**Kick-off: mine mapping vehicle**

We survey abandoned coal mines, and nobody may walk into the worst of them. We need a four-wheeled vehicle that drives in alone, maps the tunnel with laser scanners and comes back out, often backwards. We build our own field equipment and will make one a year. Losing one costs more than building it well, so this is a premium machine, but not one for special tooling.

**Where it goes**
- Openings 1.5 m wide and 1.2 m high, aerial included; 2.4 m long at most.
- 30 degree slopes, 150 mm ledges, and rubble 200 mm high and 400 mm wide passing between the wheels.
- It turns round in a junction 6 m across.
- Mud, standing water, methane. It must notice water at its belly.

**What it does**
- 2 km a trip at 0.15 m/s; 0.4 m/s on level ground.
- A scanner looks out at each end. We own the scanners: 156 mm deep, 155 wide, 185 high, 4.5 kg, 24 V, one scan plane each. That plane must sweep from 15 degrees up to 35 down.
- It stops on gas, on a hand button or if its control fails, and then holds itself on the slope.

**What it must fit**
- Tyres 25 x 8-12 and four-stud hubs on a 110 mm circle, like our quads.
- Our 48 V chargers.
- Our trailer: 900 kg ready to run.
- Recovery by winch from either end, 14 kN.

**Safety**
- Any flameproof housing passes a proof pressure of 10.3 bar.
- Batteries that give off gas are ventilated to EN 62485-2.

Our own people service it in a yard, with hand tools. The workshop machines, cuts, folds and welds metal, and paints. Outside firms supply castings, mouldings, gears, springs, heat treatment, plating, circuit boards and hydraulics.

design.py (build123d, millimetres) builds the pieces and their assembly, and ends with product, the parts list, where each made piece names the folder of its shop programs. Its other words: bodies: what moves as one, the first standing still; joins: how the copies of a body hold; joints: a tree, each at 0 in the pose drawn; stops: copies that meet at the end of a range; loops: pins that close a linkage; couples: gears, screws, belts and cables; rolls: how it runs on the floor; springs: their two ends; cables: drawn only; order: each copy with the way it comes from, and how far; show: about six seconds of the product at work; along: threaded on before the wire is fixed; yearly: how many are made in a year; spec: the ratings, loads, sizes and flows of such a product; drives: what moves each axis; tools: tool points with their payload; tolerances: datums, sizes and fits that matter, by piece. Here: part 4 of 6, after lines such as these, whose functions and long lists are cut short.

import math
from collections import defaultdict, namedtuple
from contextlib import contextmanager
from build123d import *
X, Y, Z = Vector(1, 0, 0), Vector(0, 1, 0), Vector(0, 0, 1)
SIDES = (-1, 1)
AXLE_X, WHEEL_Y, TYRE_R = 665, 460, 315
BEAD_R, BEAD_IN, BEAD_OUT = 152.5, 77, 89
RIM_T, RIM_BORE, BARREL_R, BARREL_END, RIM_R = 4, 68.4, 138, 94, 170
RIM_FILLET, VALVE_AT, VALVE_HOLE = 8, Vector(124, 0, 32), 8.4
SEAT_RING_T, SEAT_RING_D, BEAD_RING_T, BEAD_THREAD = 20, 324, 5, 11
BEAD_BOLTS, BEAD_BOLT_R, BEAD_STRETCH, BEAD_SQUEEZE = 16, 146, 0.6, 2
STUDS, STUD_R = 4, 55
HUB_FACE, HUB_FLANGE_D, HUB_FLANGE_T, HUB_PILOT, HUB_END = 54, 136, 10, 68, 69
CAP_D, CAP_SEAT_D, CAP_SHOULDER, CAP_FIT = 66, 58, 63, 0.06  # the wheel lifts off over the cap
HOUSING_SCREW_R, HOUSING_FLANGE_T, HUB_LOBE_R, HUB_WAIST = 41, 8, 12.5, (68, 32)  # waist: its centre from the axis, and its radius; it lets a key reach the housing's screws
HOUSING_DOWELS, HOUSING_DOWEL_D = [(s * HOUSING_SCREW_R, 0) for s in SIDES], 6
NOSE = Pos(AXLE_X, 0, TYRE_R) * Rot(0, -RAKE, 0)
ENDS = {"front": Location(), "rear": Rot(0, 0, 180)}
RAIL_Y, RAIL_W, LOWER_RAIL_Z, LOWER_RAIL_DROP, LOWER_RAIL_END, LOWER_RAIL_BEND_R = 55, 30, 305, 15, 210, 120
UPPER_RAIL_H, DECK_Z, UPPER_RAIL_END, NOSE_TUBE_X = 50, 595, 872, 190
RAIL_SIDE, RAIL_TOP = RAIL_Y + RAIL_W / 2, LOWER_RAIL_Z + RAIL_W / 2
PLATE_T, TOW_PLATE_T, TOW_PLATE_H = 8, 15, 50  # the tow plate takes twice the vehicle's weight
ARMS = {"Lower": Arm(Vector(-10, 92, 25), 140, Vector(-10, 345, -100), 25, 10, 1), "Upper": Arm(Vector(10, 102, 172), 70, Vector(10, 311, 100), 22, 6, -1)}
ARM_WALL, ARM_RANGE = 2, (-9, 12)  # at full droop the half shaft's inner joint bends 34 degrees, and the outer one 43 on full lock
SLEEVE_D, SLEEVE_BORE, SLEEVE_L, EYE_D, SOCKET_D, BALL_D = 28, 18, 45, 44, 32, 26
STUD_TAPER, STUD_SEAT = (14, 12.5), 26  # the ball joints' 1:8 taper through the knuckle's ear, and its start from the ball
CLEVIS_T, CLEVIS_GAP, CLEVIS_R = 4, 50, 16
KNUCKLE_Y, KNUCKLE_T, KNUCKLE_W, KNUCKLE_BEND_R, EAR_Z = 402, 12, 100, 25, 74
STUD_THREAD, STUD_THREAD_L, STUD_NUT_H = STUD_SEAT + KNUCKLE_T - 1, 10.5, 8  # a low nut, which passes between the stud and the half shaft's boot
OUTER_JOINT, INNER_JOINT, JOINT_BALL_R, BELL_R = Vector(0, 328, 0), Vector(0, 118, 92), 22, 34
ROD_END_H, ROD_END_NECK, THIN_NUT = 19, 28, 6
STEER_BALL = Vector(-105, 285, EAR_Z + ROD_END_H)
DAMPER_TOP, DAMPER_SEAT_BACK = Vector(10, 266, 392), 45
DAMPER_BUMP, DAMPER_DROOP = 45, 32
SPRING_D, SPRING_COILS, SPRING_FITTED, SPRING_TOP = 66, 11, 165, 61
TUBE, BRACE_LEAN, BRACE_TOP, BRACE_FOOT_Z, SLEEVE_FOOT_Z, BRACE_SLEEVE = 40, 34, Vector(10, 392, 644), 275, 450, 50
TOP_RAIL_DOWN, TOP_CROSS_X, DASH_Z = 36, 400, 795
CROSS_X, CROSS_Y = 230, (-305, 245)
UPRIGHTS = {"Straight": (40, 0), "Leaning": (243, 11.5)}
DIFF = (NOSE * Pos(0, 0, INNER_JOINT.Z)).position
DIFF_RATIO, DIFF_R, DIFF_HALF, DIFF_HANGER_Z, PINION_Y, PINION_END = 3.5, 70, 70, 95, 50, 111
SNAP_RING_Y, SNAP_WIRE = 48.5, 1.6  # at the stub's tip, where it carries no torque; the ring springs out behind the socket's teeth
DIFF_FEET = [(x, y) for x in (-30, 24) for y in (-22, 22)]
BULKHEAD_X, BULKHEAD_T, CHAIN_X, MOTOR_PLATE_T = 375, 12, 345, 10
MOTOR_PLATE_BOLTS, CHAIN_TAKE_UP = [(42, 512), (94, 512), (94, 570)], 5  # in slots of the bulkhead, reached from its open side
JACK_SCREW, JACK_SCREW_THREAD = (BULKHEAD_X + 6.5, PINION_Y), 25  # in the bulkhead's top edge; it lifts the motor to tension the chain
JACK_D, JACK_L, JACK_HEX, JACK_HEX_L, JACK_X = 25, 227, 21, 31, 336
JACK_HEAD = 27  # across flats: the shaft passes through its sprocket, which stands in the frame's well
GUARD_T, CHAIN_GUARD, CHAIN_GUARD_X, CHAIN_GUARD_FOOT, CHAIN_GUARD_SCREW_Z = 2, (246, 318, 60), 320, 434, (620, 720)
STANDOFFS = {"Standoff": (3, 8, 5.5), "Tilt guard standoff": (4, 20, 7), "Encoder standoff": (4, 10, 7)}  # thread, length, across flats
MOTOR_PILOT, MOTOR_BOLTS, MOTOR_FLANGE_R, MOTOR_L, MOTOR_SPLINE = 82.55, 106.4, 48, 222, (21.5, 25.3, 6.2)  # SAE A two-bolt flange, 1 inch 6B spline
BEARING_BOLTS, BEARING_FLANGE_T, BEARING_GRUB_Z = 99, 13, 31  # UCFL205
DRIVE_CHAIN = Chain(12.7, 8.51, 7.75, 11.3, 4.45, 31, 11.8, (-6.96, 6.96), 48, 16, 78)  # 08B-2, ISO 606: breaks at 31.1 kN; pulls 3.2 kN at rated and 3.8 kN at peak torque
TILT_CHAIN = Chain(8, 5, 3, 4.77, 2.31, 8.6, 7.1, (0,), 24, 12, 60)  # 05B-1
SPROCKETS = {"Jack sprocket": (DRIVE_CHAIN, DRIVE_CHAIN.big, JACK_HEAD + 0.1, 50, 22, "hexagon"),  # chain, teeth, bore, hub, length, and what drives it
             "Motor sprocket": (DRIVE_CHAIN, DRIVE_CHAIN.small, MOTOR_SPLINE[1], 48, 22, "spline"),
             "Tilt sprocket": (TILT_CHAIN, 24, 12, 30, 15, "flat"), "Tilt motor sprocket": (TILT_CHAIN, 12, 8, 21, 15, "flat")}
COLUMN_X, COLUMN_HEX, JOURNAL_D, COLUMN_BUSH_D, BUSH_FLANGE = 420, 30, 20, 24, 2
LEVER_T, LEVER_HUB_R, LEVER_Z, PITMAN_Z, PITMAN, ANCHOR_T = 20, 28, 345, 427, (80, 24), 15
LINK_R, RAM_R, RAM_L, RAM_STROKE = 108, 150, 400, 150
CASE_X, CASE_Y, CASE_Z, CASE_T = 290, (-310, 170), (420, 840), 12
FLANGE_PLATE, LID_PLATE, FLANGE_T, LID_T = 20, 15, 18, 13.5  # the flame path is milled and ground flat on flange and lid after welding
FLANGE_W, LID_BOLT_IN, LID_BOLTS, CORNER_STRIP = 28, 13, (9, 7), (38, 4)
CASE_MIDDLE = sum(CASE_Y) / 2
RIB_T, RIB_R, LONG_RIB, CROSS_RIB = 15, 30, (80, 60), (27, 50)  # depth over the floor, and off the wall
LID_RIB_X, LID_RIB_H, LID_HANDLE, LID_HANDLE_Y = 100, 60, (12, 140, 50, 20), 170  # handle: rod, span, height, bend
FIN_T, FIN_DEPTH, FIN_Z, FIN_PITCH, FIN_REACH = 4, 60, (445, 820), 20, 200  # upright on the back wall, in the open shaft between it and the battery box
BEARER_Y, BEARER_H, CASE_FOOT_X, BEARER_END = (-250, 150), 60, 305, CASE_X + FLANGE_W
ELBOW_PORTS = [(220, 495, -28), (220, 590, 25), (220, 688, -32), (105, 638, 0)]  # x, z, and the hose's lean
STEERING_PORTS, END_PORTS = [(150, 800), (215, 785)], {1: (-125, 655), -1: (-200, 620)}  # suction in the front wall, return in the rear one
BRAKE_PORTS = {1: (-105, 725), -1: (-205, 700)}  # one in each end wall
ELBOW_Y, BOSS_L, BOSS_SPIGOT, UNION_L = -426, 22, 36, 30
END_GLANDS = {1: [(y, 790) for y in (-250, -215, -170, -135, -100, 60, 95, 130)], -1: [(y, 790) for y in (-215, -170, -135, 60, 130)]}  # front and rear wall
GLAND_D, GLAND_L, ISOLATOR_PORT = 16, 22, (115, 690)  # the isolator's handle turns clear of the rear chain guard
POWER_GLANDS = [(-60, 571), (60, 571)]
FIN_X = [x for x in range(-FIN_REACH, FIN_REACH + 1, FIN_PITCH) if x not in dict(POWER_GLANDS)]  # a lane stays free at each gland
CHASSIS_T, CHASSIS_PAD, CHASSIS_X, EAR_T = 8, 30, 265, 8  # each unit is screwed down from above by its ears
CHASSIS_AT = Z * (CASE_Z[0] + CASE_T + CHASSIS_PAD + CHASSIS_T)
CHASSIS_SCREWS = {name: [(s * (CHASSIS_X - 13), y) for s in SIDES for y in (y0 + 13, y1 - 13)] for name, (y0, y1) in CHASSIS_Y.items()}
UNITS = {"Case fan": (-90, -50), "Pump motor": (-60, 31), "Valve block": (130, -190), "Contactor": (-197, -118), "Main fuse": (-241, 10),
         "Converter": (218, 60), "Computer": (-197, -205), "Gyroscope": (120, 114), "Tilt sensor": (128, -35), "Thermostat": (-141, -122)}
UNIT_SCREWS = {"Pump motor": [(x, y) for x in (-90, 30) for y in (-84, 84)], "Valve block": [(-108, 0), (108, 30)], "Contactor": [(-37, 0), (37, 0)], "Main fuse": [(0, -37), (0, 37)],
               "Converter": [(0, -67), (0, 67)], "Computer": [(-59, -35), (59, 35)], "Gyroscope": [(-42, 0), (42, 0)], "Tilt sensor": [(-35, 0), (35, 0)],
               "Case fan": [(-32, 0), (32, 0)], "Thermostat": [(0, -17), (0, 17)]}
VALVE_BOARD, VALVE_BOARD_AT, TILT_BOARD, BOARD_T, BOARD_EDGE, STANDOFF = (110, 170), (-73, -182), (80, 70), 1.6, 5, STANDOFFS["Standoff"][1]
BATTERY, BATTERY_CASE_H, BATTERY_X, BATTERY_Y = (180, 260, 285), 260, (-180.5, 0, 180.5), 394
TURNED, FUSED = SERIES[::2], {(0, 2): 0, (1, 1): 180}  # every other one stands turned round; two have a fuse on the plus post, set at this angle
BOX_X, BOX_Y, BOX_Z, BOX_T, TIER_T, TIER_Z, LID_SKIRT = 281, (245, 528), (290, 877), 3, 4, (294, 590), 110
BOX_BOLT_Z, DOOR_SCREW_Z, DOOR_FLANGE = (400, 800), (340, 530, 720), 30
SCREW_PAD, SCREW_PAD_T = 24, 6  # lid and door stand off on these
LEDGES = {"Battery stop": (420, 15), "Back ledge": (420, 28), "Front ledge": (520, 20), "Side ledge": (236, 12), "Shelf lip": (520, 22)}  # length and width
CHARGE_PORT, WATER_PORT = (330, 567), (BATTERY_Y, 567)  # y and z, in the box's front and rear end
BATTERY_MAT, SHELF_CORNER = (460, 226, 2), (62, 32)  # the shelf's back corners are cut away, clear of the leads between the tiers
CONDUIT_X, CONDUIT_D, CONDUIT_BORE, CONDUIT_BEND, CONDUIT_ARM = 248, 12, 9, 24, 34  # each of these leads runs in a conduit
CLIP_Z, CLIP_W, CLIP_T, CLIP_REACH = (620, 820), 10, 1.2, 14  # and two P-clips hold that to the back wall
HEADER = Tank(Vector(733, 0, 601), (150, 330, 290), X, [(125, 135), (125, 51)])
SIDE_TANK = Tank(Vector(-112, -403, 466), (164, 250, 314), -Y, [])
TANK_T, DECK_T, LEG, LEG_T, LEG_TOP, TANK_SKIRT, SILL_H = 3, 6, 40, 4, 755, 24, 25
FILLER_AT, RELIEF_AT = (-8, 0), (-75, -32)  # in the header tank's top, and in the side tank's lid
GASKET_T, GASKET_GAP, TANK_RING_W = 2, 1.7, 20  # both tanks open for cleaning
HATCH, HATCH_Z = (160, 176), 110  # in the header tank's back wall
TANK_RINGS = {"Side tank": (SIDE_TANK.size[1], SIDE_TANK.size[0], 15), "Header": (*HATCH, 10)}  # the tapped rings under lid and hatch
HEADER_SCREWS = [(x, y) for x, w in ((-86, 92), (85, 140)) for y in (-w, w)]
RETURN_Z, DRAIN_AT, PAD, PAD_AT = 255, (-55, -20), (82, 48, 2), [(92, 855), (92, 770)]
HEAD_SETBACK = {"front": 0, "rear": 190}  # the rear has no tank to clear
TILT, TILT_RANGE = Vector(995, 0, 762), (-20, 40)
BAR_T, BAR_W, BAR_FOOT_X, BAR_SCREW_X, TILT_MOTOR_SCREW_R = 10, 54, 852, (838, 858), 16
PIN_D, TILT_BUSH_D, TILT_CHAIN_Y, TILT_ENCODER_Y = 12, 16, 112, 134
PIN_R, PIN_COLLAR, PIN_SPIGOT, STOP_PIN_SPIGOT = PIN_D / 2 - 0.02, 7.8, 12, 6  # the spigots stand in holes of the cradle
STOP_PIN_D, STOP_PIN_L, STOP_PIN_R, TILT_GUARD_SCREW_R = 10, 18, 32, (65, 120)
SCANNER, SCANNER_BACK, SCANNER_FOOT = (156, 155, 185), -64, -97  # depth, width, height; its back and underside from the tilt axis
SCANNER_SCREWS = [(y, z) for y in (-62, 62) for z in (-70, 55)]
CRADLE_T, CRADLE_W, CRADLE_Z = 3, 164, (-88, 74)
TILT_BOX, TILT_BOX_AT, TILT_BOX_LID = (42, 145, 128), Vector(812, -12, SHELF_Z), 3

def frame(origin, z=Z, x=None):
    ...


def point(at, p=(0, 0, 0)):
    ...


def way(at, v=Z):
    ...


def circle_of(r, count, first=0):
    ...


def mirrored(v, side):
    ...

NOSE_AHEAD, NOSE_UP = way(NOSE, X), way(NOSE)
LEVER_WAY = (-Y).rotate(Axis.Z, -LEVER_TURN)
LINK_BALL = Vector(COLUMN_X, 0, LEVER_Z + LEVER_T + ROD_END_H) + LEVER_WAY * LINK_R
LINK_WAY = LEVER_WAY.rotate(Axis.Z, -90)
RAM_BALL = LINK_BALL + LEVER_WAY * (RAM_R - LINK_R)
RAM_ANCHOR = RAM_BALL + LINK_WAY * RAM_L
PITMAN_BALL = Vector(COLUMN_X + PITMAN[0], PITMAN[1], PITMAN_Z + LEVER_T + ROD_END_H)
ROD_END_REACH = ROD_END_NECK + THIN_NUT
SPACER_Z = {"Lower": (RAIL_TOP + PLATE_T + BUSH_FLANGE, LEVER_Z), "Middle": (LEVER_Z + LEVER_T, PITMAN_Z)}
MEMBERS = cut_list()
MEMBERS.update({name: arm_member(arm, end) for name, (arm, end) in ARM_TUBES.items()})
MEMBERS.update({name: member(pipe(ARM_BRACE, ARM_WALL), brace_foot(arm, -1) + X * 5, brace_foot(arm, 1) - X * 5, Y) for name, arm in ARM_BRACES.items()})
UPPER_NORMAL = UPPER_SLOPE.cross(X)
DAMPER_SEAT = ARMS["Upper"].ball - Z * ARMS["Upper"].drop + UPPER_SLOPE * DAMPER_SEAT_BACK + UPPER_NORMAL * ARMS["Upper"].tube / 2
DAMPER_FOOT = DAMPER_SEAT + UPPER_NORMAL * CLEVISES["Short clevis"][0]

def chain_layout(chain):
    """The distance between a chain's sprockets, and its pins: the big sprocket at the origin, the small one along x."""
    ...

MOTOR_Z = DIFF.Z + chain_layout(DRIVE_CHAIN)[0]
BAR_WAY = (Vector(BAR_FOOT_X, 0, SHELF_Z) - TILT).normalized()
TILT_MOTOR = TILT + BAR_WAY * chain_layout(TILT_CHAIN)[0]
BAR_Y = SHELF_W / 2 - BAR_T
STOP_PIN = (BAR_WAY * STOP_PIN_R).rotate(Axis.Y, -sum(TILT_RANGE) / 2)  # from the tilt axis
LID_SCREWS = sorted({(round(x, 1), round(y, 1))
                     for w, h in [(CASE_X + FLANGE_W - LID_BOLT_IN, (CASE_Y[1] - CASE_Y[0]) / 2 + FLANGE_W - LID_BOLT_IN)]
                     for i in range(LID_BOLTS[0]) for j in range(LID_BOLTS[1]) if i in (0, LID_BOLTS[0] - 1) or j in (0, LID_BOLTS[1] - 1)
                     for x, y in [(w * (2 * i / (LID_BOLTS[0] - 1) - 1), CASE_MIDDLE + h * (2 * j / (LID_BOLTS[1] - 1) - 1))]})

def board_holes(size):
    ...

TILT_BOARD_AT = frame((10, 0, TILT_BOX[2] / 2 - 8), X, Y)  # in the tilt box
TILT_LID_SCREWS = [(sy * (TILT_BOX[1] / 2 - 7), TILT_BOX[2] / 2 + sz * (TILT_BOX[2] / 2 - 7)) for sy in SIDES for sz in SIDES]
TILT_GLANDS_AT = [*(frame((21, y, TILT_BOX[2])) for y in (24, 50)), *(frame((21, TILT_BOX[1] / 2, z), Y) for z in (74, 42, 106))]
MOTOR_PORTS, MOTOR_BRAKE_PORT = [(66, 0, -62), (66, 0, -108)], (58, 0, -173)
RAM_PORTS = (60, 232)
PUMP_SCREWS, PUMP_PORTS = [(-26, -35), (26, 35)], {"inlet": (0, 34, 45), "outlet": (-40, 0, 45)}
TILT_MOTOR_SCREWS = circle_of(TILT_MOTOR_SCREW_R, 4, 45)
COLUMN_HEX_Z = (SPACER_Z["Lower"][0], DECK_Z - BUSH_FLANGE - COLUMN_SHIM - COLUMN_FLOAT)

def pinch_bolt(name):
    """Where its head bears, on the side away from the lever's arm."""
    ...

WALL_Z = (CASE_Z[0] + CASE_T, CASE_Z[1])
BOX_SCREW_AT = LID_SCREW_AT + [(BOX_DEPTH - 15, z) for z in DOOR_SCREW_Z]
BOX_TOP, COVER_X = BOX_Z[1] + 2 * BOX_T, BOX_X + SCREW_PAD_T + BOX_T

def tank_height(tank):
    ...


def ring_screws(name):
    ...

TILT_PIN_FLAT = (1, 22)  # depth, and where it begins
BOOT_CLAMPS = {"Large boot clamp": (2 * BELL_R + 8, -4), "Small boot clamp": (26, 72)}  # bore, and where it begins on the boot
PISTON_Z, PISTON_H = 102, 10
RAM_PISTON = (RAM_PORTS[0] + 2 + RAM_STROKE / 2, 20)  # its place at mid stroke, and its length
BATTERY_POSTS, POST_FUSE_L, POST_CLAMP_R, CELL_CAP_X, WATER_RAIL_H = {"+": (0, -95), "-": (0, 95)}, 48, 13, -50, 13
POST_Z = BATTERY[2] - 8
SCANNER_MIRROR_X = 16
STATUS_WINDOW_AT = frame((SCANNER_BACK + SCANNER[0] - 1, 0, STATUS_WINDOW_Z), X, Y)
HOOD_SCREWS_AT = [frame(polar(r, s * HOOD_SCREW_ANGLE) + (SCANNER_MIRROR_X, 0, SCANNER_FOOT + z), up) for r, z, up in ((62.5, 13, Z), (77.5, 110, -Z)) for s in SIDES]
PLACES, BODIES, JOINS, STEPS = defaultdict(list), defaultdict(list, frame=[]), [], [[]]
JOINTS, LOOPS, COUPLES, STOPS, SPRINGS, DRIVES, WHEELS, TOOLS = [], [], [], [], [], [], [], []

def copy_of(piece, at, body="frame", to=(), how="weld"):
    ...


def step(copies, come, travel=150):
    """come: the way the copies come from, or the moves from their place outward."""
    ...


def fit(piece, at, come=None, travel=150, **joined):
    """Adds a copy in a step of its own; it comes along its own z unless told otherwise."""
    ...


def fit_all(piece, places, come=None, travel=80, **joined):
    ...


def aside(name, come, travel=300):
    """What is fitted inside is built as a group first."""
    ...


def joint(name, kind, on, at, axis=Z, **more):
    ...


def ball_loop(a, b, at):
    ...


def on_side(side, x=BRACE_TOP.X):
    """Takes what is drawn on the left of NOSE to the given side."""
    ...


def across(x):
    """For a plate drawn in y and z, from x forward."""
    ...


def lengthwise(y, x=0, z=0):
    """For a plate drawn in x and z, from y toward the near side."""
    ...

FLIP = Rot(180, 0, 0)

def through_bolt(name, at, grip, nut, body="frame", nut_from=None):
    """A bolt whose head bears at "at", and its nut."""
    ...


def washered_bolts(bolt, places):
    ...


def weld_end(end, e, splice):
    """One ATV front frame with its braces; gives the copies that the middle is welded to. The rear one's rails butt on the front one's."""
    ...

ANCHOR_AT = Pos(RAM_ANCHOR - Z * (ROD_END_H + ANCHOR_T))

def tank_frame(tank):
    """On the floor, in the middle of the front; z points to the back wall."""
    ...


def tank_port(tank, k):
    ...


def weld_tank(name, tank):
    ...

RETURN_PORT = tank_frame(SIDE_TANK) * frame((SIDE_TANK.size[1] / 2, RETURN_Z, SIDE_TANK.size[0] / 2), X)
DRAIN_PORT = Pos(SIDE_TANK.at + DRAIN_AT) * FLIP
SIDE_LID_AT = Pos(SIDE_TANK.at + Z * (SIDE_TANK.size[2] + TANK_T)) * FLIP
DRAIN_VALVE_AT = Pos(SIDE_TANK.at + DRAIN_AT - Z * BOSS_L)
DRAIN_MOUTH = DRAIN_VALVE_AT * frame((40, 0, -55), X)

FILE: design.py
def weld_frame():
    """All seams are MIG."""
    m = lambda name: MEMBERS[name].at
    splice = fit("Splice bar", m("Splice bar"), Z)
    (front, front_cross, front_post), (rear, rear_cross, rear_post) = (weld_end(end, e, splice) for end, e in ENDS.items())
    fit("Cylinder anchor", ANCHOR_AT, to=[splice])
    for y in BEARER_Y:
        bearer = fit("Bearer", Pos(0, y, 0) * m("Bearer"), Z, to=[front_cross, rear_cross])
        fit_all("Bearer sleeve", [Pos(s * CASE_FOOT_X, y, CASE_Z[0] - BEARER_H) for s in SIDES], to=[bearer])
    rails = {s: fit("Top rail", ENDS["front" if s > 0 else "rear"] * m("Top rail"), Y * s, to=[front[s], rear[-s]]) for s in SIDES}
    for name, s in (("Top cross member", 1), ("Aerial cross member", -1)):
        fit(name, Pos(s * TOP_CROSS_X, 0, 0) * m("Top cross member"), Z, to=rails.values())
    for s, post in ((1, front_post), (-1, rear_post)):
        fit("Post tie", Pos(s * CROSS_X, 0, 0) * m("Post tie"), Z, to=[post, rails[1]])  # the batteries hang on the top rail
    cradle = fit("Cradle floor", Pos(0, 0, RAIL_TOP - PLATE_T), -Z, to=[front_cross, rear_cross])
    uprights = []
    for name in UPRIGHTS:
        uprights.append(fit(f"{name} upright", m(f"{name} upright"), -Y, to=[cradle]))
        fit(f"{name} knee", m(f"{name} knee"), way(m(f"{name} knee"), X), 80, to=[uprights[-1], rails[-1]])
    fit("Guard bar", m("Guard bar"), -Y, to=uprights)
    with aside("side tank", -Y):
        floor, wrap, wall = weld_tank("Side tank", SIDE_TANK)
        fit("Large tank boss", DRAIN_PORT, to=[floor])
        fit("Tank boss", RETURN_PORT, to=[wrap])
        fit("Side tank ring", Pos(SIDE_TANK.at + Z * (TANK_T + tank_height(SIDE_TANK))), to=[wrap, wall])
        d, w, _ = SIDE_TANK.size
        for turned, (sx, sy) in zip(range(0, 360, 90), ((-1, -1), (1, -1), (1, 1), (-1, 1))):
            corner = Pos(SIDE_TANK.at.X + sx * (w / 2 + LEG_T), SIDE_TANK.at.Y + sy * (d / 2 + LEG_T), 0)
            fit("Tank leg", corner * Rot(0, 0, turned) * m("Tank leg"), Vector(sx, sy, 0).normalized(), to=[wrap, cradle])
    fit("Tank sill", lengthwise(SIDE_TANK.at.Y - d / 2, SIDE_TANK.at.X, RAIL_TOP), to=[cradle, "Tank leg-1", "Tank leg-2"])


def set_screw(sprocket, at, body, seat):
    """seat: the radius of the shaft under the screw."""
    _, _, _, hub, length, *_ = SPROCKETS[sprocket]
    size = 5 if hub / 2 - seat < 8 else 8
    fit(f"Set screw {size}", at * frame((0, seat + size, length - 5.5), Y), travel=25, body=body)


def fit_chain(name, at):
    piece = copy_of(name, at)
    STEPS[-1].append({"put": [piece], "in_place": "opened"})
    return piece


def motor_frame(end):
    """Both motors have their ports toward the near side."""
    e = ENDS[end]
    return frame(point(e, (BULKHEAD_X, PINION_Y, MOTOR_Z)), way(e, -X), -Y)


CHAIN_AT = frame((CHAIN_X, PINION_Y, DIFF.Z), X, Z)

def fit_differential(end, e):
    """The differential, and the jack shaft that takes the chain to its pinion."""
    axle, pinion, ahead = f"{end} axle", f"{end} pinion", way(e, X)
    jack_at = e * CHAIN_AT * Rot(0, 0, chain_layout(DRIVE_CHAIN)[2])
    along = lambda x: jack_at * Pos(0, 0, x - CHAIN_X)
    bearing_at = e * frame((BULKHEAD_X + BULKHEAD_T, PINION_Y, DIFF.Z), X, Z)
    step([copy_of("Flange bearing", bearing_at), copy_of("Flange bearing ring", bearing_at, pinion)], ahead, 60)
    washered_bolts("Bolt M12x30", [bearing_at * Pos(s * BEARING_BOLTS / 2, 0, BEARING_FLANGE_T) for s in SIDES])
    carrier_at = e * frame(DIFF, Y, NOSE_AHEAD)
    _, carrier, gear = step([copy_of("Differential case", e * Pos(DIFF)), copy_of("Differential carrier", carrier_at, axle), copy_of("Differential pinion", along(DIFF.X - PINION_END), pinion)], way(e, -Y), 400)
    fit_all("Bolt M10x25", [e * Pos(DIFF.X + x, y, RAIL_TOP) * FLIP for x, y in DIFF_FEET])
    fit("Bolt M10x25", e * frame((DIFF.X, RAIL_Y - RAIL_W / 2, DIFF.Z + DIFF_HANGER_Z), Y))
    sprocket = fit("Jack sprocket", jack_at, Z, 300, body=pinion)
    fit("Jack shaft", along(JACK_X), -ahead, 260, body=pinion)
    fit("Set screw 5", bearing_at * frame((0, JACK_D / 2 + 5, BEARING_GRUB_Z), Y), travel=25, body=pinion)
    set_screw("Jack sprocket", jack_at, pinion, JACK_HEAD / 2)
    joint(axle, "hinge", "frame", frame(point(e, DIFF), Y))
    joint(pinion, "hinge", "frame", jack_at)
    COUPLES.append({"follows": pinion, "drive": axle, "ratio": DIFF_RATIO * ahead.X, "between": [gear, carrier], "unit": True})
    return sprocket


def fit_motor(end, e, big):
    """The hydraulic motor on its sliding plate, and the 3:1 chain to the big sprocket."""
    motor, ahead, motor_at, chain_at = f"{end} motor", way(e, X), motor_frame(end), e * CHAIN_AT
    small_at = chain_at * Pos(MOTOR_Z - DIFF.Z, 0, 0) * Rot(0, 0, chain_layout(DRIVE_CHAIN)[3])
    fit("Motor plate", e * across(BULKHEAD_X - MOTOR_PLATE_T), Z, 300)
    washered_bolts("Bolt M12x25", [e * across(BULKHEAD_X + BULKHEAD_T) * Pos(*p) for p in MOTOR_PLATE_BOLTS])
    with aside(f"{end} jack screw", Z, 80):
        fit("Bolt M6x60", e * Pos(*JACK_SCREW, MOTOR_Z - MOTOR_FLANGE_R - 4))
        fit("Nut M6", e * Pos(*JACK_SCREW, DECK_Z), -Z, 25)
    by = step([copy_of("Drive motor", motor_at), copy_of("Drive motor shaft", frame(motor_at.position, way(motor_at), -way(small_at, X)), motor)], ahead, 500)
    for s in SIDES:
        fit("Bolt M12x25", motor_at * Pos(s * MOTOR_BOLTS / 2, 0, -14) * FLIP, [ahead * 26, way(motor_at, X * s) * 80])
    small = fit("Motor sprocket", small_at, -ahead, 60, body=motor)
    set_screw("Motor sprocket", small_at, motor, MOTOR_SPLINE[1] / 2 - 0.05)
    chain = fit_chain("Drive chain", chain_at)
    fit("Chain guard", e * frame((CHAIN_GUARD_X, PINION_Y, CHAIN_GUARD_FOOT + CHAIN_GUARD[1] / 2), X, Y), Z, 600)
    for s in SIDES:
        fit_all("Screw M5x12", [e * frame((BULKHEAD_X - MOTOR_PLATE_T / 2, PINION_Y + s * CHAIN_GUARD[0] / 2, z), Y * s) for z in CHAIN_GUARD_SCREW_Z], travel=30)
    joint(motor, "hinge", "frame", small_at)
    COUPLES.append({"follows": motor, "drive": f"{end} pinion", "between": [small, big], "belt": chain})
    # 80 cm3 at 100 and 120 bar through 10.5:1, 80 % efficient; the two motors run side by side to 41 degrees a second, and in series, sharing the pressure, to 82
    DRIVES.append({"joint": f"{end} axle", "by": by, "rated": 1070, "peak": 1280, "speed": 82, "brake": True})


def fit_column(end, e):
    body, at = f"{end} column", e * Pos(COLUMN_X, 0, 0)
    fit("Column bush", at * Pos(0, 0, RAIL_TOP + PLATE_T) * FLIP, Z, 30, to=[f"Column foot-{len(PLACES['Column']) + 1}"], how="press")
    levers, clamped = {"Steering lever" if end == "front" else "Idler lever": LEVER_Z, "Pitman arm": PITMAN_Z}, []
    for (spacer, (z0, _)), (lever, z) in zip(SPACER_Z.items(), levers.items()):
        fit(f"{spacer} column spacer", at * Pos(0, 0, z0), way(e, -Y), 250, body=body)
        clamped.append(fit(lever, at * Pos(0, 0, z), way(e, -Y), 250, body=body))
    fit("Column", at, [Z * 285, way(e, -X) * 120, Z * 400], body=body, to=clamped, how="clamp")
    for lever, z in levers.items():
        fit("Bolt M10x35", at * Pos(0, 0, z) * pinch_bolt(lever), travel=40, body=body)
    fit("Column shim", at * Pos(0, 0, COLUMN_HEX_Z[1]), travel=40, body=body)
    with aside(f"{end} column head", Z, 60):
        head = fit("Column head", at * Pos(0, 0, DECK_Z))
        fit("Column bush", at * Pos(0, 0, DECK_Z), -Z, 30, to=[head], how="press")
    for s in SIDES:
        through_bolt("Bolt M8x70", at * Pos(0, s * RAIL_Y, DECK_Z + PLATE_T), UPPER_RAIL_H + PLATE_T, "Lock nut M8")
    if end == "front":
        top = at * Pos(0, 0, DECK_Z + PLATE_T)
        step([copy_of("Potentiometer", top), copy_of("Potentiometer rotor", top, body)], Z, 40)
        fit_all("Screw M4x12", [top * Pos(0, s * 27, 4) for s in SIDES])
    joint(body, "hinge", "frame", at * Pos(0, 0, LEVER_Z))


def fit_rod_ends(ends):
    """ends: for each, the ball's place, the way of the shank, the rod's body and the ball's body."""
    for ball_at, inward, body, ball_body in ends:
        eye_at = Plane(origin=ball_at.position, x_dir=inward, z_dir=way(ball_at) - inward * inward.dot(way(ball_at))).location
        with aside(f"rod end {len(PLACES['Rod end']) + 1}", -inward, 40):
            step([copy_of("Rod end", eye_at, body), copy_of("Rod end ball", ball_at, ball_body)], -inward, 40)
            fit("Thin nut M12", frame(ball_at.position + inward * ROD_END_NECK, inward), body=body, travel=40)


def fit_rod(name, piece, a, b, on, to, come, travel=60, bolt_from=None):
    """A rod between two balls; it hangs on the body "on" at a. The balls' bolts are class 12.9, drawn to 60 kN, so that the feet stay down when the steering stalls."""
    along = (b.position - a.position).normalized()
    with aside(name, come, travel):
        fit(piece, frame(a.position + along * ROD_END_REACH, along), body=name)
        fit_rod_ends([(a, along, name, on), (b, -along, name, to)])
    fit("Rod end bolt", a * Pos(0, 0, ROD_END_H), bolt_from, 60, body=on)
    if to.endswith("knuckle"):
        through_bolt("Knuckle bolt", b * Pos(0, 0, ROD_END_H), 2 * ROD_END_H + KNUCKLE_T, "Lock nut M12", to)
    else:
        fit("Rod end bolt", b * Pos(0, 0, ROD_END_H), travel=60, body=to)
    joint(name, "ball", on, frame(a.position, along))
    ball_loop(name, to, b.position)


RAM_AT = frame(RAM_ANCHOR, -LINK_WAY, LEVER_WAY)


def fit_steering():
    """The link runs corner to corner, so the columns turn against each other."""
    fit_rod("link", "Coupling link", Pos(LINK_BALL), ENDS["rear"] * Pos(LINK_BALL), "front column", "rear column", [Z * 300, X * 1600])
    with aside("cylinder", [Z * 100, -X * 120, Z * 600]):
        by = step([copy_of("Cylinder barrel", RAM_AT, "cylinder"), copy_of("Cylinder rod", RAM_AT, "steering")], Z)
        fit_rod_ends([(Pos(RAM_ANCHOR), -LINK_WAY, "cylinder", "frame"), (Pos(RAM_BALL), LINK_WAY, "steering", "front column")])
        for z in RAM_PORTS:
            fit("Small hose end", RAM_AT * frame((34, 0, z + 12), X), travel=30, body="cylinder")
    for bolt, at, body in (("Anchor bolt", RAM_ANCHOR, "frame"), ("Rod end bolt", RAM_BALL, "front column")):
        fit(bolt, Pos(at + Z * ROD_END_H), travel=60, body=body)
    joint("cylinder", "hinge", "frame", Pos(RAM_ANCHOR))  # its two rod ends are balls that swing in one plane
    joint("steering", "slide", "cylinder", RAM_AT * Pos(0, 0, RAM_PISTON[0]), range=[-RAM_STROKE / 2, RAM_STROKE / 2])
    LOOPS.append({"between": ["steering", "front column"], "at": tuple(RAM_BALL), "axis": (0, 0, 1)})
    STOPS.extend({"joint": "steering", "at": s * RAM_STROKE / 2, "between": by} for s in SIDES)
    DRIVES.append({"joint": "steering", "by": by, "rated": 3400, "peak": 5800, "speed": 40})  # 25/16 at 120 bar, pulling and pushing; the shut valve holds it


def fit_wishbone(corner, n, s, level, web):
    """It comes in from the side, and then along its stud into the knuckle, while the pivots slide along their forks."""
    arm, body, knuckle = ARMS[level], f"{corner} {level.lower()} arm", f"{corner} knuckle"
    side = n * on_side(s, arm.pivot.X)
    ball_at = side * frame(arm.ball, Z * arm.stud, X)
    pivots = [side * frame(arm.pivot + X * along * arm.spread, X * along) for along in SIDES]
    with aside(body, [-way(ball_at) * 34, way(n, Y * s) * 60, -way(ball_at) * 120, way(n, Y * s) * 400] if level == "Lower" else [-way(ball_at) * 34, way(n, Y * s) * 450]):
        eye = fit("Ball joint eye", ball_at, body=body)
        tubes, sleeves = [], []
        for hand, pivot in zip("BA", pivots):
            tube = f"{level} arm tube {hand}"
            tubes.append(fit(tube, side * MEMBERS[tube].at, -way(side * MEMBERS[tube].at), body=body, to=[eye]))
            sleeves.append(fit("Pivot sleeve", pivot, body=body, to=tubes[-1:]))
        fit(f"{level} arm brace", side * MEMBERS[f"{level} arm brace"].at, [way(side, (arm.pivot - arm.ball + Z * arm.drop).normalized()) * 60, way(ball_at) * 60], body=body, to=tubes)
        if level == "Upper":
            fit("Short clevis", side * frame(DAMPER_SEAT, UPPER_NORMAL, X), body=body, to=tubes)
        for pivot, sleeve in zip(pivots, sleeves):
            for at in (pivot * turned * Pos(0, 0, -SLEEVE_L / 2) for turned in (Location(), FLIP)):
                fit("Pivot bush", at, -way(at), 25, body=body, to=[sleeve], how="press")
            fit("Pivot spacer", pivot, travel=70)
        step([copy_of("Ball socket", ball_at, body, [eye], "press"), copy_of("Ball stud", ball_at, knuckle, [web], "press")], way(ball_at), 80)
    fit("Ball stud nut", ball_at * Pos(0, 0, STUD_SEAT + KNUCKLE_T), [way(ball_at) * STUD_THREAD_L, way(n, X) * 300], body=knuckle)
    for pivot in pivots:
        through_bolt("Bolt M10x75", pivot * Pos(0, 0, CLEVIS_GAP / 2 + CLEVIS_T), CLEVIS_GAP + 2 * CLEVIS_T, "Lock nut M10")
    joint(body, "hinge", "frame", side * Pos(arm.pivot), X, **({"range": ARM_RANGE} if level == "Lower" else {}))
    return ball_at.position


def fit_corner(end, e, s):
    n = e * NOSE
    corner = f"{end} {'left' if way(e, Y).Y * s > 0 else 'right'}"
    lower, upper, knuckle, wheel, shaft, damper, piston = (f"{corner} {name}" for name in ("lower arm", "upper arm", "knuckle", "wheel", "half shaft", "damper", "damper rod"))
    outward, hub_at = way(e, Y * s), n * frame((0, s * KNUCKLE_Y, 0), Y * s, X)
    inner, outer = (point(n, mirrored(p, s)) for p in (INNER_JOINT, OUTER_JOINT))
    shaft_at = frame(outer, inner - outer)
    cup_at, carrier = frame(inner, -outward, way(n, X)), f"Differential carrier-{list(ENDS).index(end) + 1}"
    cup, bar, bell, *_ = step([copy_of("Inner joint", cup_at, f"{end} axle"), copy_of("Half shaft", shaft_at, shaft), copy_of("Outer joint", frame(outer, outward, way(n, X)), wheel),
                               copy_of("Snap ring", cup_at * Pos(0, 0, INNER_JOINT.Y - SNAP_RING_Y), f"{end} axle", [carrier], "snap"),
                               *(copy_of(piece, at, shaft) for piece in ("Boot", *BOOT_CLAMPS) for at in (shaft_at, frame(inner, outer - inner)))], outward, 400)
    with aside(f"{corner} hub", outward, 450):
        web = fit("Left knuckle" if s > 0 else "Right knuckle", n * frame((0, s * KNUCKLE_Y, 0), -Y * s, X), body=knuckle)
        fit_all("Housing dowel", [hub_at * Pos(*p, -KNUCKLE_T) for p in HOUSING_DOWELS], body=knuckle, to=[web], how="press")
        with aside(f"{corner} bearing", outward, 60):
            housing = fit("Bearing housing", hub_at, body=knuckle)
            _, ring = step([copy_of("Wheel bearing outer ring", hub_at, knuckle, [housing], "press"), copy_of("Wheel bearing inner ring", hub_at, wheel)], -outward, 60)
        fit_all("Screw M8x18", [hub_at * Pos(p + Z * HOUSING_FLANGE_T) for p in circle_of(HOUSING_SCREW_R, 4, 45)], body=knuckle)
        with aside(f"{corner} studs", outward, 100):
            fit("Hub", hub_at, body=wheel, to=[ring], how="press")
            fit_all("Wheel stud", [hub_at * Pos(p + Z * (HUB_FACE - HUB_FLANGE_T)) * FLIP for p in circle_of(STUD_R, STUDS)], body=wheel)
    fit("Axle nut", hub_at * Pos(0, 0, HUB_END), travel=40, body=wheel)
    lower_ball, upper_ball = (fit_wishbone(corner, n, s, level, web) for level in ARMS)
    joint(knuckle, "ball", lower, frame(lower_ball, upper_ball - lower_ball))
    ball_loop(knuckle, upper, upper_ball)
    side = n * on_side(s, ARMS["Upper"].pivot.X)
    damper_at = side * frame(DAMPER_TOP, DAMPER_FOOT - DAMPER_TOP, X)
    kind = "Stiff damper" if outward.Y > 0 else "Damper"
    *halves, spring = step([copy_of(f"{kind} body", damper_at, damper), copy_of(f"{kind} rod", damper_at, piston), copy_of(f"{kind} spring", damper_at * Pos(0, 0, SPRING_TOP), piston)], way(side, Vector(0, 1, 0.2).normalized()), 200)
    through_bolt("Bolt M10x65", side * frame(DAMPER_TOP + X * (TUBE / 2 + 5), X), TUBE + 10, "Lock nut M10")
    through_bolt("Bolt M10x75", side * frame(DAMPER_FOOT + X * (CLEVIS_GAP / 2 + CLEVIS_T), X), CLEVIS_GAP + 2 * CLEVIS_T, "Lock nut M10", upper)
    joint(damper, "hinge", "frame", damper_at, X)
    joint(piston, "slide", damper, damper_at * Pos(0, 0, PISTON_Z), range=[-DAMPER_BUMP, DAMPER_DROOP])
    LOOPS.append({"between": [piston, upper], "at": tuple(point(side, DAMPER_FOOT)), "axis": tuple(way(side, X))})
    STOPS.extend({"joint": lower, "at": at, "between": halves} for at in ARM_RANGE)
    SPRINGS.append({"copy": spring, "from": [piston, tuple(point(damper_at, Z * (SPRING_TOP + SPRING_FITTED)))], "to": [damper, tuple(point(damper_at, Z * SPRING_TOP))]})
    fit_rod(f"{corner} tie rod", "Tie rod", e * Pos(mirrored(PITMAN_BALL, s)), n * Pos(mirrored(STEER_BALL, s)), f"{end} column", knuckle, Z, 20, [Z * 200, way(e, X) * 500])
    rim_at = hub_at * Pos(0, 0, WHEEL_Y - KNUCKLE_Y)
    with aside(wheel, outward, 400):
        back = fit("Inner rim", rim_at * FLIP, body=wheel)
        front = fit("Outer rim", rim_at, body=wheel, to=[back])  # TIG, all round, airtight
        fit("Bead seat ring", rim_at * Pos(0, 0, BEAD_IN - SEAT_RING_T), body=wheel, to=[front])
        fit("Tyre valve", rim_at * frame(VALVE_AT, -X), way(rim_at, X), 40, body=wheel, to=[front], how="snap")
        tyre = fit("Tyre", frame(rim_at.position, Y, X), outward, 300, body=wheel)
        fit("Bead lock ring", rim_at * Pos(0, 0, BEAD_OUT), body=wheel)
        fit_all("Bead bolt", [rim_at * Pos(p + Z * (BEAD_OUT + BEAD_RING_T)) for p in circle_of(BEAD_BOLT_R, BEAD_BOLTS)], body=wheel)
    fit_all("Wheel nut", [rim_at * Pos(p + Z * RIM_T) for p in circle_of(STUD_R, STUDS)], body=wheel)
    fit("Hub cap", hub_at * Pos(0, 0, CAP_SHOULDER), body=wheel, to=[f"Hub-{len(PLACES['Hub'])}"], how="press")
    joint(wheel, "hinge", knuckle, frame(rim_at.position, Y))
    joint(shaft, "ball", wheel, shaft_at)
    LOOPS.append({"between": [f"{end} axle", shaft], "type": "slot", "at": tuple(inner), "along": (0, 1, 0)})
    COUPLES.append({"follows": wheel, "drive": f"{end} axle", "ratio": 1, "between": [bell, cup]})
    WHEELS.append([wheel, tyre])


def port_frame(x, z):
    return lengthwise(CASE_Y[0], x, z)


def end_wall_frame(side, y, z):
    return frame((side * CASE_X, y, z), X * side)


def elbow_frame(x, z, lean):
    return frame((x, CASE_Y[0] - BOSS_L, z), -Y, Z.rotate(Axis.Y, lean))


def elbow_mouth(x, z, lean):
    return elbow_frame(x, z, lean) * frame((42, 0, CASE_Y[0] - BOSS_L - ELBOW_Y), X)


BOSS_FACE, INNER_FACE = Pos(0, 0, BOSS_L), Pos(0, 0, -CASE_T) * FLIP
ISOLATOR_AT = frame((CASE_T - CASE_X - 20, *ISOLATOR_PORT), -X, Y)


def weld_case():
    floor = fit("Case floor", Pos(0, 0, CASE_Z[0]))
    fit_all("Chassis pad", [Pos(*p, WALL_Z[0]) for pads in CHASSIS_SCREWS.values() for p in pads], to=[floor])
    sides = [fit("Port wall", lengthwise(CASE_Y[0] + CASE_T), Z, to=[floor]), fit("Back wall", lengthwise(CASE_Y[1]), Z, to=[floor])]
    ends = {s: fit("Front wall" if s > 0 else "Rear wall", across(s * (CASE_X - CASE_T / 2) - CASE_T / 2), X * s, to=[floor, *sides]) for s in SIDES}
    long_rib = fit("Long rib", lengthwise(CASE_MIDDLE + RIB_T / 2, z=WALL_Z[0]), Z, 450, to=[floor, *ends.values()])
    for s, wall in zip(SIDES, sides):
        fit("Cross rib", frame((-s * RIB_T / 2, CASE_MIDDLE, WALL_Z[0]), X * s, Y * s), Z, 450, to=[floor, wall, long_rib])
    fit("Case flange", Pos(0, 0, CASE_Z[1]), to=[*sides, *ends.values()])
    for x in FIN_X:  # each is welded full length on its open side before the next is set
        fit("Case fin", across(x - FIN_T / 2) * Pos(CASE_Y[1], 0, 0), Y, to=sides[1:])
    fit_all("Case boss", [port_frame(*p[:2]) for p in ELBOW_PORTS + STEERING_PORTS], to=sides[:1])
    for s, boss in zip(SIDES, ("Case boss", "Large case boss")):
        fit(boss, end_wall_frame(s, *END_PORTS[s]), to=[ends[s]])
        fit("Case boss", end_wall_frame(s, *BRAKE_PORTS[s]), to=[ends[s]])
        fit("Corner strip", across(s * (CASE_X + CORNER_STRIP[1] / 2) - CORNER_STRIP[1] / 2), X * s, to=[ends[s]])


def fit_units():
    """Each comes in, and out again, from above."""
    for name, screws in CHASSIS_SCREWS.items():
        fit(name, Pos(CHASSIS_AT - Z * CHASSIS_T), travel=450)
        fit_all("Screw M8x18", [Pos(CHASSIS_AT + p) for p in screws], travel=450)
    large = [port_frame(*p[:2]) for p in ELBOW_PORTS] + [end_wall_frame(-1, *END_PORTS[-1])]
    small = [port_frame(*p) for p in STEERING_PORTS] + [end_wall_frame(s, *p) for s, p in BRAKE_PORTS.items()]
    for name, ports in (("Suction union", [end_wall_frame(1, *END_PORTS[1])]), ("Pipe union", large), ("Small pipe union", small)):
        for port in ports:
            fit(name, port * INNER_FACE, travel=40)
    switch = fit("Isolator", ISOLATOR_AT, X, 100)
    fit("Isolator nut", end_wall_frame(-1, *ISOLATOR_PORT), travel=40)
    fit("Isolator handle", ISOLATOR_AT, to=[switch], how="press")
    ways_out = {"Valve block": [Z * 5, Y * 14, Z * 450], "Computer": [Z * 20, X * 20, Z * 450]}
    for unit, at in UNITS.items():
        if unit == "Pump motor":
            with aside("pump", Z, 450):
                fit(unit, Pos(CHASSIS_AT + at))
                fit("Gear pump", PUMP_AT)
                fit_all("Screw M8x25", [PUMP_AT * Pos(*p, 12) for p in PUMP_SCREWS])
        else:
            fit(unit, Pos(CHASSIS_AT + at), ways_out.get(unit), 450)
        fit_all("Screw M6x16", [Pos(CHASSIS_AT + at + p + Z * EAR_T) for p in UNIT_SCREWS[unit]], travel=450)
    corners = [Pos(CHASSIS_AT + VALVE_BOARD_AT + p) for p in board_holes(VALVE_BOARD)]
    fit_all("Standoff", corners)
    fit("Valve board", Pos(CHASSIS_AT + VALVE_BOARD_AT + Z * STANDOFF), travel=450)
    fit_all("Screw M3x6", [at * Pos(0, 0, STANDOFF + BOARD_T) for at in corners])


def fit_enclosure():
    seat = CASE_Z[1] + FLANGE_T
    with aside("enclosure", Z, 700):
        weld_case()
        fit_units()
        with aside("case lid", Z):
            lid = fit("Case lid", Pos(0, 0, seat))
            fit_all("Lid rib", [frame((s * LID_RIB_X - RIB_T / 2, CASE_MIDDLE, seat + LID_T - LID_PLATE), X, Y) for s in SIDES], -Z, to=[lid])
            fit_all("Lid handle", [Pos(0, CASE_MIDDLE + s * LID_HANDLE_Y, seat + LID_T) for s in SIDES], to=[lid])
        fit_all("Lid bolt", [Pos(*p, seat + LID_T) for p in LID_SCREWS])
    for s, hose_end in zip(SIDES, ("Hose end", "Large hose end")):
        for y in BEARER_Y:
            through_bolt("Bolt M10x90", Pos(s * CASE_FOOT_X, y, CASE_Z[0] + CASE_T), CASE_T + BEARER_H, "Lock nut M10")
        fit_all("Cable gland", [end_wall_frame(s, *p) for p in END_GLANDS[s]], travel=15)
        fit(hose_end, end_wall_frame(s, *END_PORTS[s]) * BOSS_FACE, travel=30)
        fit("Brass hose end", end_wall_frame(s, *BRAKE_PORTS[s]) * BOSS_FACE, travel=30)
    fit_all("Cable gland", [frame((x, CASE_Y[1], z), Y) for x, z in POWER_GLANDS], travel=30)
    fit_all("Brass hose end", [port_frame(*p) * BOSS_FACE for p in STEERING_PORTS], travel=200)
    for port in ELBOW_PORTS[::-1]:  # bare, they turn past each other; each is aimed, and then locked by its nut
        fit("Pipe elbow", elbow_frame(*port), travel=20)
    for port in ELBOW_PORTS:
        fit("Hose end", elbow_mouth(*port), travel=30)


PUMP_AT = frame(CHASSIS_AT + UNITS["Pump motor"] + Vector(150, 0, 85), X, Y)


def battery_at(tier, k):
    return Pos(BATTERY_X[k], BATTERY_Y, TIER_Z[tier]) * Rot(0, 0, 180 * ((tier, k) in TURNED))


def battery_post(battery, pole):
    return point(battery_at(*battery), (*BATTERY_POSTS[pole], POST_Z))


def conduit_foot(side):
    return Vector(side * CONDUIT_X, BOX_Y[0] + BOX_T + CLIP_T + CONDUIT_D / 2, 0)


def fit_conduits():
    """The rear one is turned toward the posts beside it; the front one's lead goes on to the posts by the door."""
    aim = battery_post((0, 0), "+") - X * POST_CLAMP_R - conduit_foot(-1)
    for s, turned in zip(SIDES, (-math.degrees(math.atan2(aim.X, aim.Y)), 0)):
        conduit = fit("Lead conduit", Pos(conduit_foot(s)) * Rot(0, 0, turned), Y, 300)
        places = [frame((s * CONDUIT_X, BOX_Y[0] + BOX_T, z), Y, X * s) for z in CLIP_Z]
        STEPS[-1].append({"put": [copy_of("Conduit clip", at, to=[conduit], how="clamp") for at in places], "in_place": "opened"})
        fit_all("Wide washer M4", [at * Pos(CLIP_REACH, 0, 2 * CLIP_T) for at in places])
        fit_all("Screw M4x8", [at * Pos(CLIP_REACH, 0, 2 * CLIP_T + 1) for at in places])

def fit_tier(tier, under):
    """Three batteries slide in under the back ledge, and are wired from above."""
    z, (w, d, _) = TIER_Z[tier], BATTERY
    for k in range(len(BATTERY_X)):
        battery = fit("Battery", battery_at(tier, k), Y, 300, to=[under], how="rests")
        for pole in BATTERY_POSTS:
            post = battery_post((tier, k), pole)
            piece, turned = ("Post fuse", FUSED[tier, k]) if pole == "+" and (tier, k) in FUSED else ("Post clamp", 180 * (post.Y > BATTERY_Y))
            fit(piece, Pos(post) * Rot(0, 0, turned), travel=60, to=[battery], how="clamp")
    places = [frame((s * (BATTERY_X[2] + w / 2), BATTERY_Y, z), X * s, Y * s) for s in SIDES] + [frame((s * 130, BATTERY_Y + d / 2, z), Y, -X) for s in SIDES]
    fit_all("Packer", places, Y, 300, to=[under], how="rests")


def fit_batteries():
    """The shelf lies loose on three ledges, so that the lower tier is open from above until it goes in."""
    pad_at = lambda s, y, z: frame((s * BOX_X, BOX_Y[0] + y, z), X * s, Y)
    mat_at = lambda under: Pos(0, BATTERY_Y, under - BATTERY_MAT[2])
    front_ledge_at = lambda tier: Pos(0, BOX_Y[1] + BOX_T - LEDGES["Front ledge"][1], TIER_Z[tier] + BATTERY_CASE_H + 1)
    back, under_shelf = BOX_Y[0] + BOX_T, TIER_Z[1] - TIER_T
    with aside("battery box", Y):
        box = fit("Battery box", frame((0, BOX_Y[0], 0), Y, X))
        floor = fit("Battery floor", Pos(0, 0, TIER_Z[0] - TIER_T), Y, 300, to=[box])
        fit("Battery stop", Pos(0, back, TIER_Z[0]), Y, 300, to=[floor])
        ledges = fit_all("Back ledge", [Pos(0, back, z) for z in (under_shelf - TIER_T, *(z + BATTERY_CASE_H + 1 for z in TIER_Z))], Y, 300, to=[box])[:1]
        ledges += fit_all("Side ledge", [Pos(s * (BOX_X - BOX_T), BATTERY_Y + 6, under_shelf - TIER_T) * Rot(0, 0, 90 * s) for s in SIDES], Y, 300, to=[box])
        for s in SIDES:
            fit_all("Screw pad", [pad_at(s, *p) for p in BOX_SCREW_AT], to=[box])
        for x, z in POWER_GLANDS:
            fit("Cable gland", lengthwise(BOX_Y[0], x, z), travel=30)
            fit("Gland nut", frame((x, back, z), Y, X), travel=30)
        for s, piece, nut, port in ((1, "Charging socket", "Isolator nut", CHARGE_PORT), (-1, "Water coupling", "Gland nut", WATER_PORT)):
            at = frame((s * BOX_X, *port), X * s, Y)
            fit(piece, at, travel=30)
            fit(nut, at * Pos(0, 0, -BOX_T) * FLIP, travel=30)
        fit_conduits()
    for s in SIDES:
        for z in BOX_BOLT_Z:
            through_bolt("Bolt M10x55", frame((s * CROSS_X, back, z), Y), TUBE + BOX_T, "Lock nut M10", nut_from=[-Y * 14, X * s * 110, Z * 600])
    fit_tier(0, floor)
    with aside("battery shelf", Y, 300):
        shelf = fit("Battery shelf", Pos(0, 0, under_shelf), to=ledges, how="rests")
        fit("Battery stop", Pos(0, back, TIER_Z[1]), to=[shelf])
        fit("Shelf lip", lengthwise(BOX_Y[1], z=under_shelf - LEDGES["Shelf lip"][1]), -Z, to=[shelf])
        fit("Battery mat", mat_at(under_shelf), -Z, to=[shelf], how="glue")
    fit_tier(1, shelf)
    with aside("battery lid", Y, 320):
        lid = fit("Battery lid", frame((0, sum(BOX_Y) / 2, BOX_TOP), -Z, -X))
        fit("Front ledge", front_ledge_at(1), -Y, 300, to=[lid])
        fit("Battery mat", mat_at(BOX_TOP - BOX_T), -Y, 300, to=[lid], how="glue")
    with aside("battery door", Y):
        door = fit("Battery door", lengthwise(BOX_Y[1] + 2 * BOX_T))
        fit("Front ledge", front_ledge_at(0), -Y, to=[door])
    for s in SIDES:
        fit_all("Screw M6x10", [pad_at(s, *p) * Pos(0, 0, SCREW_PAD_T + BOX_T) for p in BOX_SCREW_AT], travel=14)


def fit_tanks():
    """Each tank is washed out through its opening once it is welded and tapped."""
    ring_at = tank_frame(HEADER) * Pos(0, HATCH_Z, HEADER.size[0])
    seat, squeezed = ring_at * Pos(0, 0, TANK_RINGS["Header"][2]), Pos(0, 0, (GASKET_GAP - GASKET_T) / 2)
    with aside("header tank", X, 500):
        _, wrap, wall = weld_tank("Header", HEADER)
        top_at = Pos(HEADER.at + Z * (HEADER.size[2] - TANK_T))
        with aside("header top", Z):
            top = fit("Header top", top_at, to=[wrap, wall])
            fit("Tank boss", top_at * Pos(FILLER_AT) * FLIP, to=[top])
        fit("Header ring", ring_at, to=[wall])
        fit("Strainer", tank_port(HEADER, 1) * Pos(0, 0, -TANK_T) * FLIP, [X * 12, Y * HEADER.ports[1][0] + Z * (HATCH_Z - HEADER.ports[1][1]), -X * 200])
        fit("Header gasket", seat * squeezed)
        fit("Header hatch", seat * Pos(0, 0, GASKET_GAP))
        fit_all("Screw M6x12", [seat * Pos(*p, GASKET_GAP + TANK_T) for p in ring_screws("Header")])
        fit("Filler cap", top_at * Pos(*FILLER_AT, TANK_T))
        fit_all("Pad", [frame((HEADER.at.X + HEADER.size[0] / 2, y, z), X, Y) for y, z in PAD_AT], to=[wrap], how="glue")
        fit_all("Large hose end", [tank_port(HEADER, k) * BOSS_FACE for k in range(len(HEADER.ports))], travel=30)
    fit_all("Screw M6x10", [Pos(HEADER.at + p + Z * TANK_T) for p in HEADER_SCREWS], travel=30)
    fit("Side tank gasket", Pos(SIDE_TANK.at + Z * (SIDE_TANK.size[2] - GASKET_GAP)) * squeezed, [Z * 10, -Y * 250])
    with aside("side tank lid", [Z * 30, -Y * 250]):
        lid = fit("Side tank lid", SIDE_LID_AT)
        fit("Tank boss", SIDE_LID_AT * Pos(*RELIEF_AT, TANK_T), to=[lid])
        fit("Relief cap", SIDE_LID_AT * Pos(RELIEF_AT) * FLIP, travel=20)
    fit_all("Screw M6x12", [SIDE_LID_AT * Pos(*p) * FLIP for p in ring_screws("Side tank")], travel=30)
    fit("Hose end", RETURN_PORT * BOSS_FACE, travel=30)
    fit("Drain valve", DRAIN_VALVE_AT, [-Z * 18, X * 60, -Y * 200])
    fit("Large hose end", DRAIN_MOUTH, [X * 18, -Y * 200])
    for end in ENDS:
        fit_all("Hose end", [motor_frame(end) * frame(p, X) for p in MOTOR_PORTS], travel=30)
        fit("Small hose end", motor_frame(end) * frame(MOTOR_BRAKE_PORT, X), travel=30)


HEADS = {end: e * Pos(-HEAD_SETBACK[end], 0, 0) for end, e in ENDS.items()}


def fit_tilt_box(end, at):
    with aside(f"{end} tilt box", Z):
        fit("Tilt box", at)
        for gland in TILT_GLANDS_AT[2:]:
            fit("Cable gland", at * gland, travel=15)
        fit("Tilt board", at * TILT_BOARD_AT)
        fit_all("Screw M3x6", [at * TILT_BOARD_AT * Pos(*p, BOARD_T) for p in board_holes(TILT_BOARD)])
        fit("Tilt box lid", at * across(TILT_BOX[0]))
        fit_all("Screw M4x12", [at * across(TILT_BOX[0] + TILT_BOX_LID) * Pos(*p) for p in TILT_LID_SCREWS])


def fit_scanner(end, e):
    """A scanner in its cradle between two bars, tilted by a gear motor through a 2:1 chain."""
    tilt, motor, tilt_at = f"{end} tilt", f"{end} tilt motor", e * Pos(TILT)
    span, _, big_turn, small_turn = chain_layout(TILT_CHAIN)
    chain_at = e * frame(TILT + Y * TILT_CHAIN_Y, Y, BAR_WAY)
    big_at, small_at = chain_at * Rot(0, 0, big_turn), chain_at * Pos(span, 0, 0) * Rot(0, 0, small_turn)
    motor_at = e * frame(TILT_MOTOR + Y * BAR_Y, Y, X)
    with aside(f"{end} scanner", [way(e, X) * 2, Z * 300]):
        cradle_at = tilt_at * across(SCANNER_BACK - CRADLE_T)
        cradle = fit("Scanner cradle", cradle_at, body=tilt)
        fit("Tilt pin", tilt_at * frame(-Y * CRADLE_W / 2, -Y), body=tilt, to=[cradle])  # TIG; both journals and their collars are then ground in line
        fit("Tilt drive pin", big_at * Pos(0, 0, CRADLE_W / 2 - TILT_CHAIN_Y), body=tilt, to=[cradle])
        pin = fit("Stop pin", tilt_at * frame(STOP_PIN + Y * CRADLE_W / 2, Y), body=tilt, to=[cradle])
        scanner, *_ = step([copy_of("Scanner case", tilt_at, tilt), copy_of("Scanner window", tilt_at * Pos(SCANNER_MIRROR_X, 0, 0), tilt),
                            copy_of("Status window", tilt_at * STATUS_WINDOW_AT, tilt), *(copy_of("Hood screw", tilt_at * at, tilt) for at in HOOD_SCREWS_AT),
                            *(copy_of("Scanner plug", tilt_at * scanner_plug(s), tilt) for s in SIDES)], way(e, X), 200)
        fit_all("Screw M8x12", [cradle_at * Pos(*p) * FLIP for p in SCANNER_SCREWS], body=tilt)
        for s, name in zip(SIDES, ("Tilt bar", "Tilt motor bar")):
            with aside(f"{end} {name.lower()}", way(e, Y * s), 200):
                bar = fit(name, e * lengthwise(s * (BAR_Y + BAR_T / 2) + BAR_T / 2, TILT.X, TILT.Z))
                fit("Tilt bush", tilt_at * frame(Y * s * BAR_Y, Y * s), way(e, -Y * s), 30, to=[bar], how="press")
        by = step([copy_of("Tilt motor", motor_at), copy_of("Tilt motor shaft", small_at * Pos(0, 0, BAR_Y - TILT_CHAIN_Y), motor)], [way(e, -Y) * 40, -Z * 100])
        fit_all("Wide washer M4", [motor_at * Pos(p + Z * BAR_T) for p in TILT_MOTOR_SCREWS])
        fit_all("Screw M4x16", [motor_at * Pos(p + Z * (BAR_T + 1)) for p in TILT_MOTOR_SCREWS])
        big, small = fit("Tilt sprocket", big_at, body=tilt), fit("Tilt motor sprocket", small_at, body=motor)
        set_screw("Tilt sprocket", big_at, tilt, PIN_R - TILT_PIN_FLAT[0])
        set_screw("Tilt motor sprocket", small_at, motor, 3)
        chain = fit_chain("Tilt chain", chain_at)
        on_bar, stand = chain_at * Pos(0, 0, BAR_Y + BAR_T - TILT_CHAIN_Y), STANDOFFS["Tilt guard standoff"][1]
        fit_all("Tilt guard standoff", [on_bar * Pos(r, 0, 0) for r in TILT_GUARD_SCREW_R])
        fit("Tilt guard", on_bar * Pos(0, 0, stand))
        near, far = (on_bar * Pos(r, 0, stand + GUARD_T) for r in TILT_GUARD_SCREW_R)
        fit("Encoder standoff", near)
        beyond = Pos(0, 0, TILT_ENCODER_Y - TILT_CHAIN_Y)
        step([copy_of("Tilt encoder", chain_at * beyond), copy_of("Tilt encoder hub", big_at * beyond, tilt)], way(chain_at), 60)
        fit_all("Screw M4x8", [far, chain_at * beyond * Pos(TILT_GUARD_SCREW_R[0], 0, 2)])
    joint(tilt, "hinge", "frame", tilt_at, Y, range=TILT_RANGE)
    STOPS.extend({"joint": tilt, "at": at, "between": [pin, bar]} for at in TILT_RANGE)  # never met in work: the encoder on the axis is absolute
    joint(motor, "hinge", "frame", small_at)
    COUPLES.append({"follows": motor, "drive": tilt, "between": [small, big], "belt": chain})
    DRIVES.append({"joint": tilt, "by": by, "rated": 5.5, "peak": 10, "speed": 30})  # 3 N m at 10 rpm through 2:1; the driver limits the motor to 0.9 A
    TOOLS.append({"on": scanner, "at": tuple(point(tilt_at, (SCANNER_MIRROR_X, 0, -35))), "payload_kg": 0})  # the scanner is all that it carries
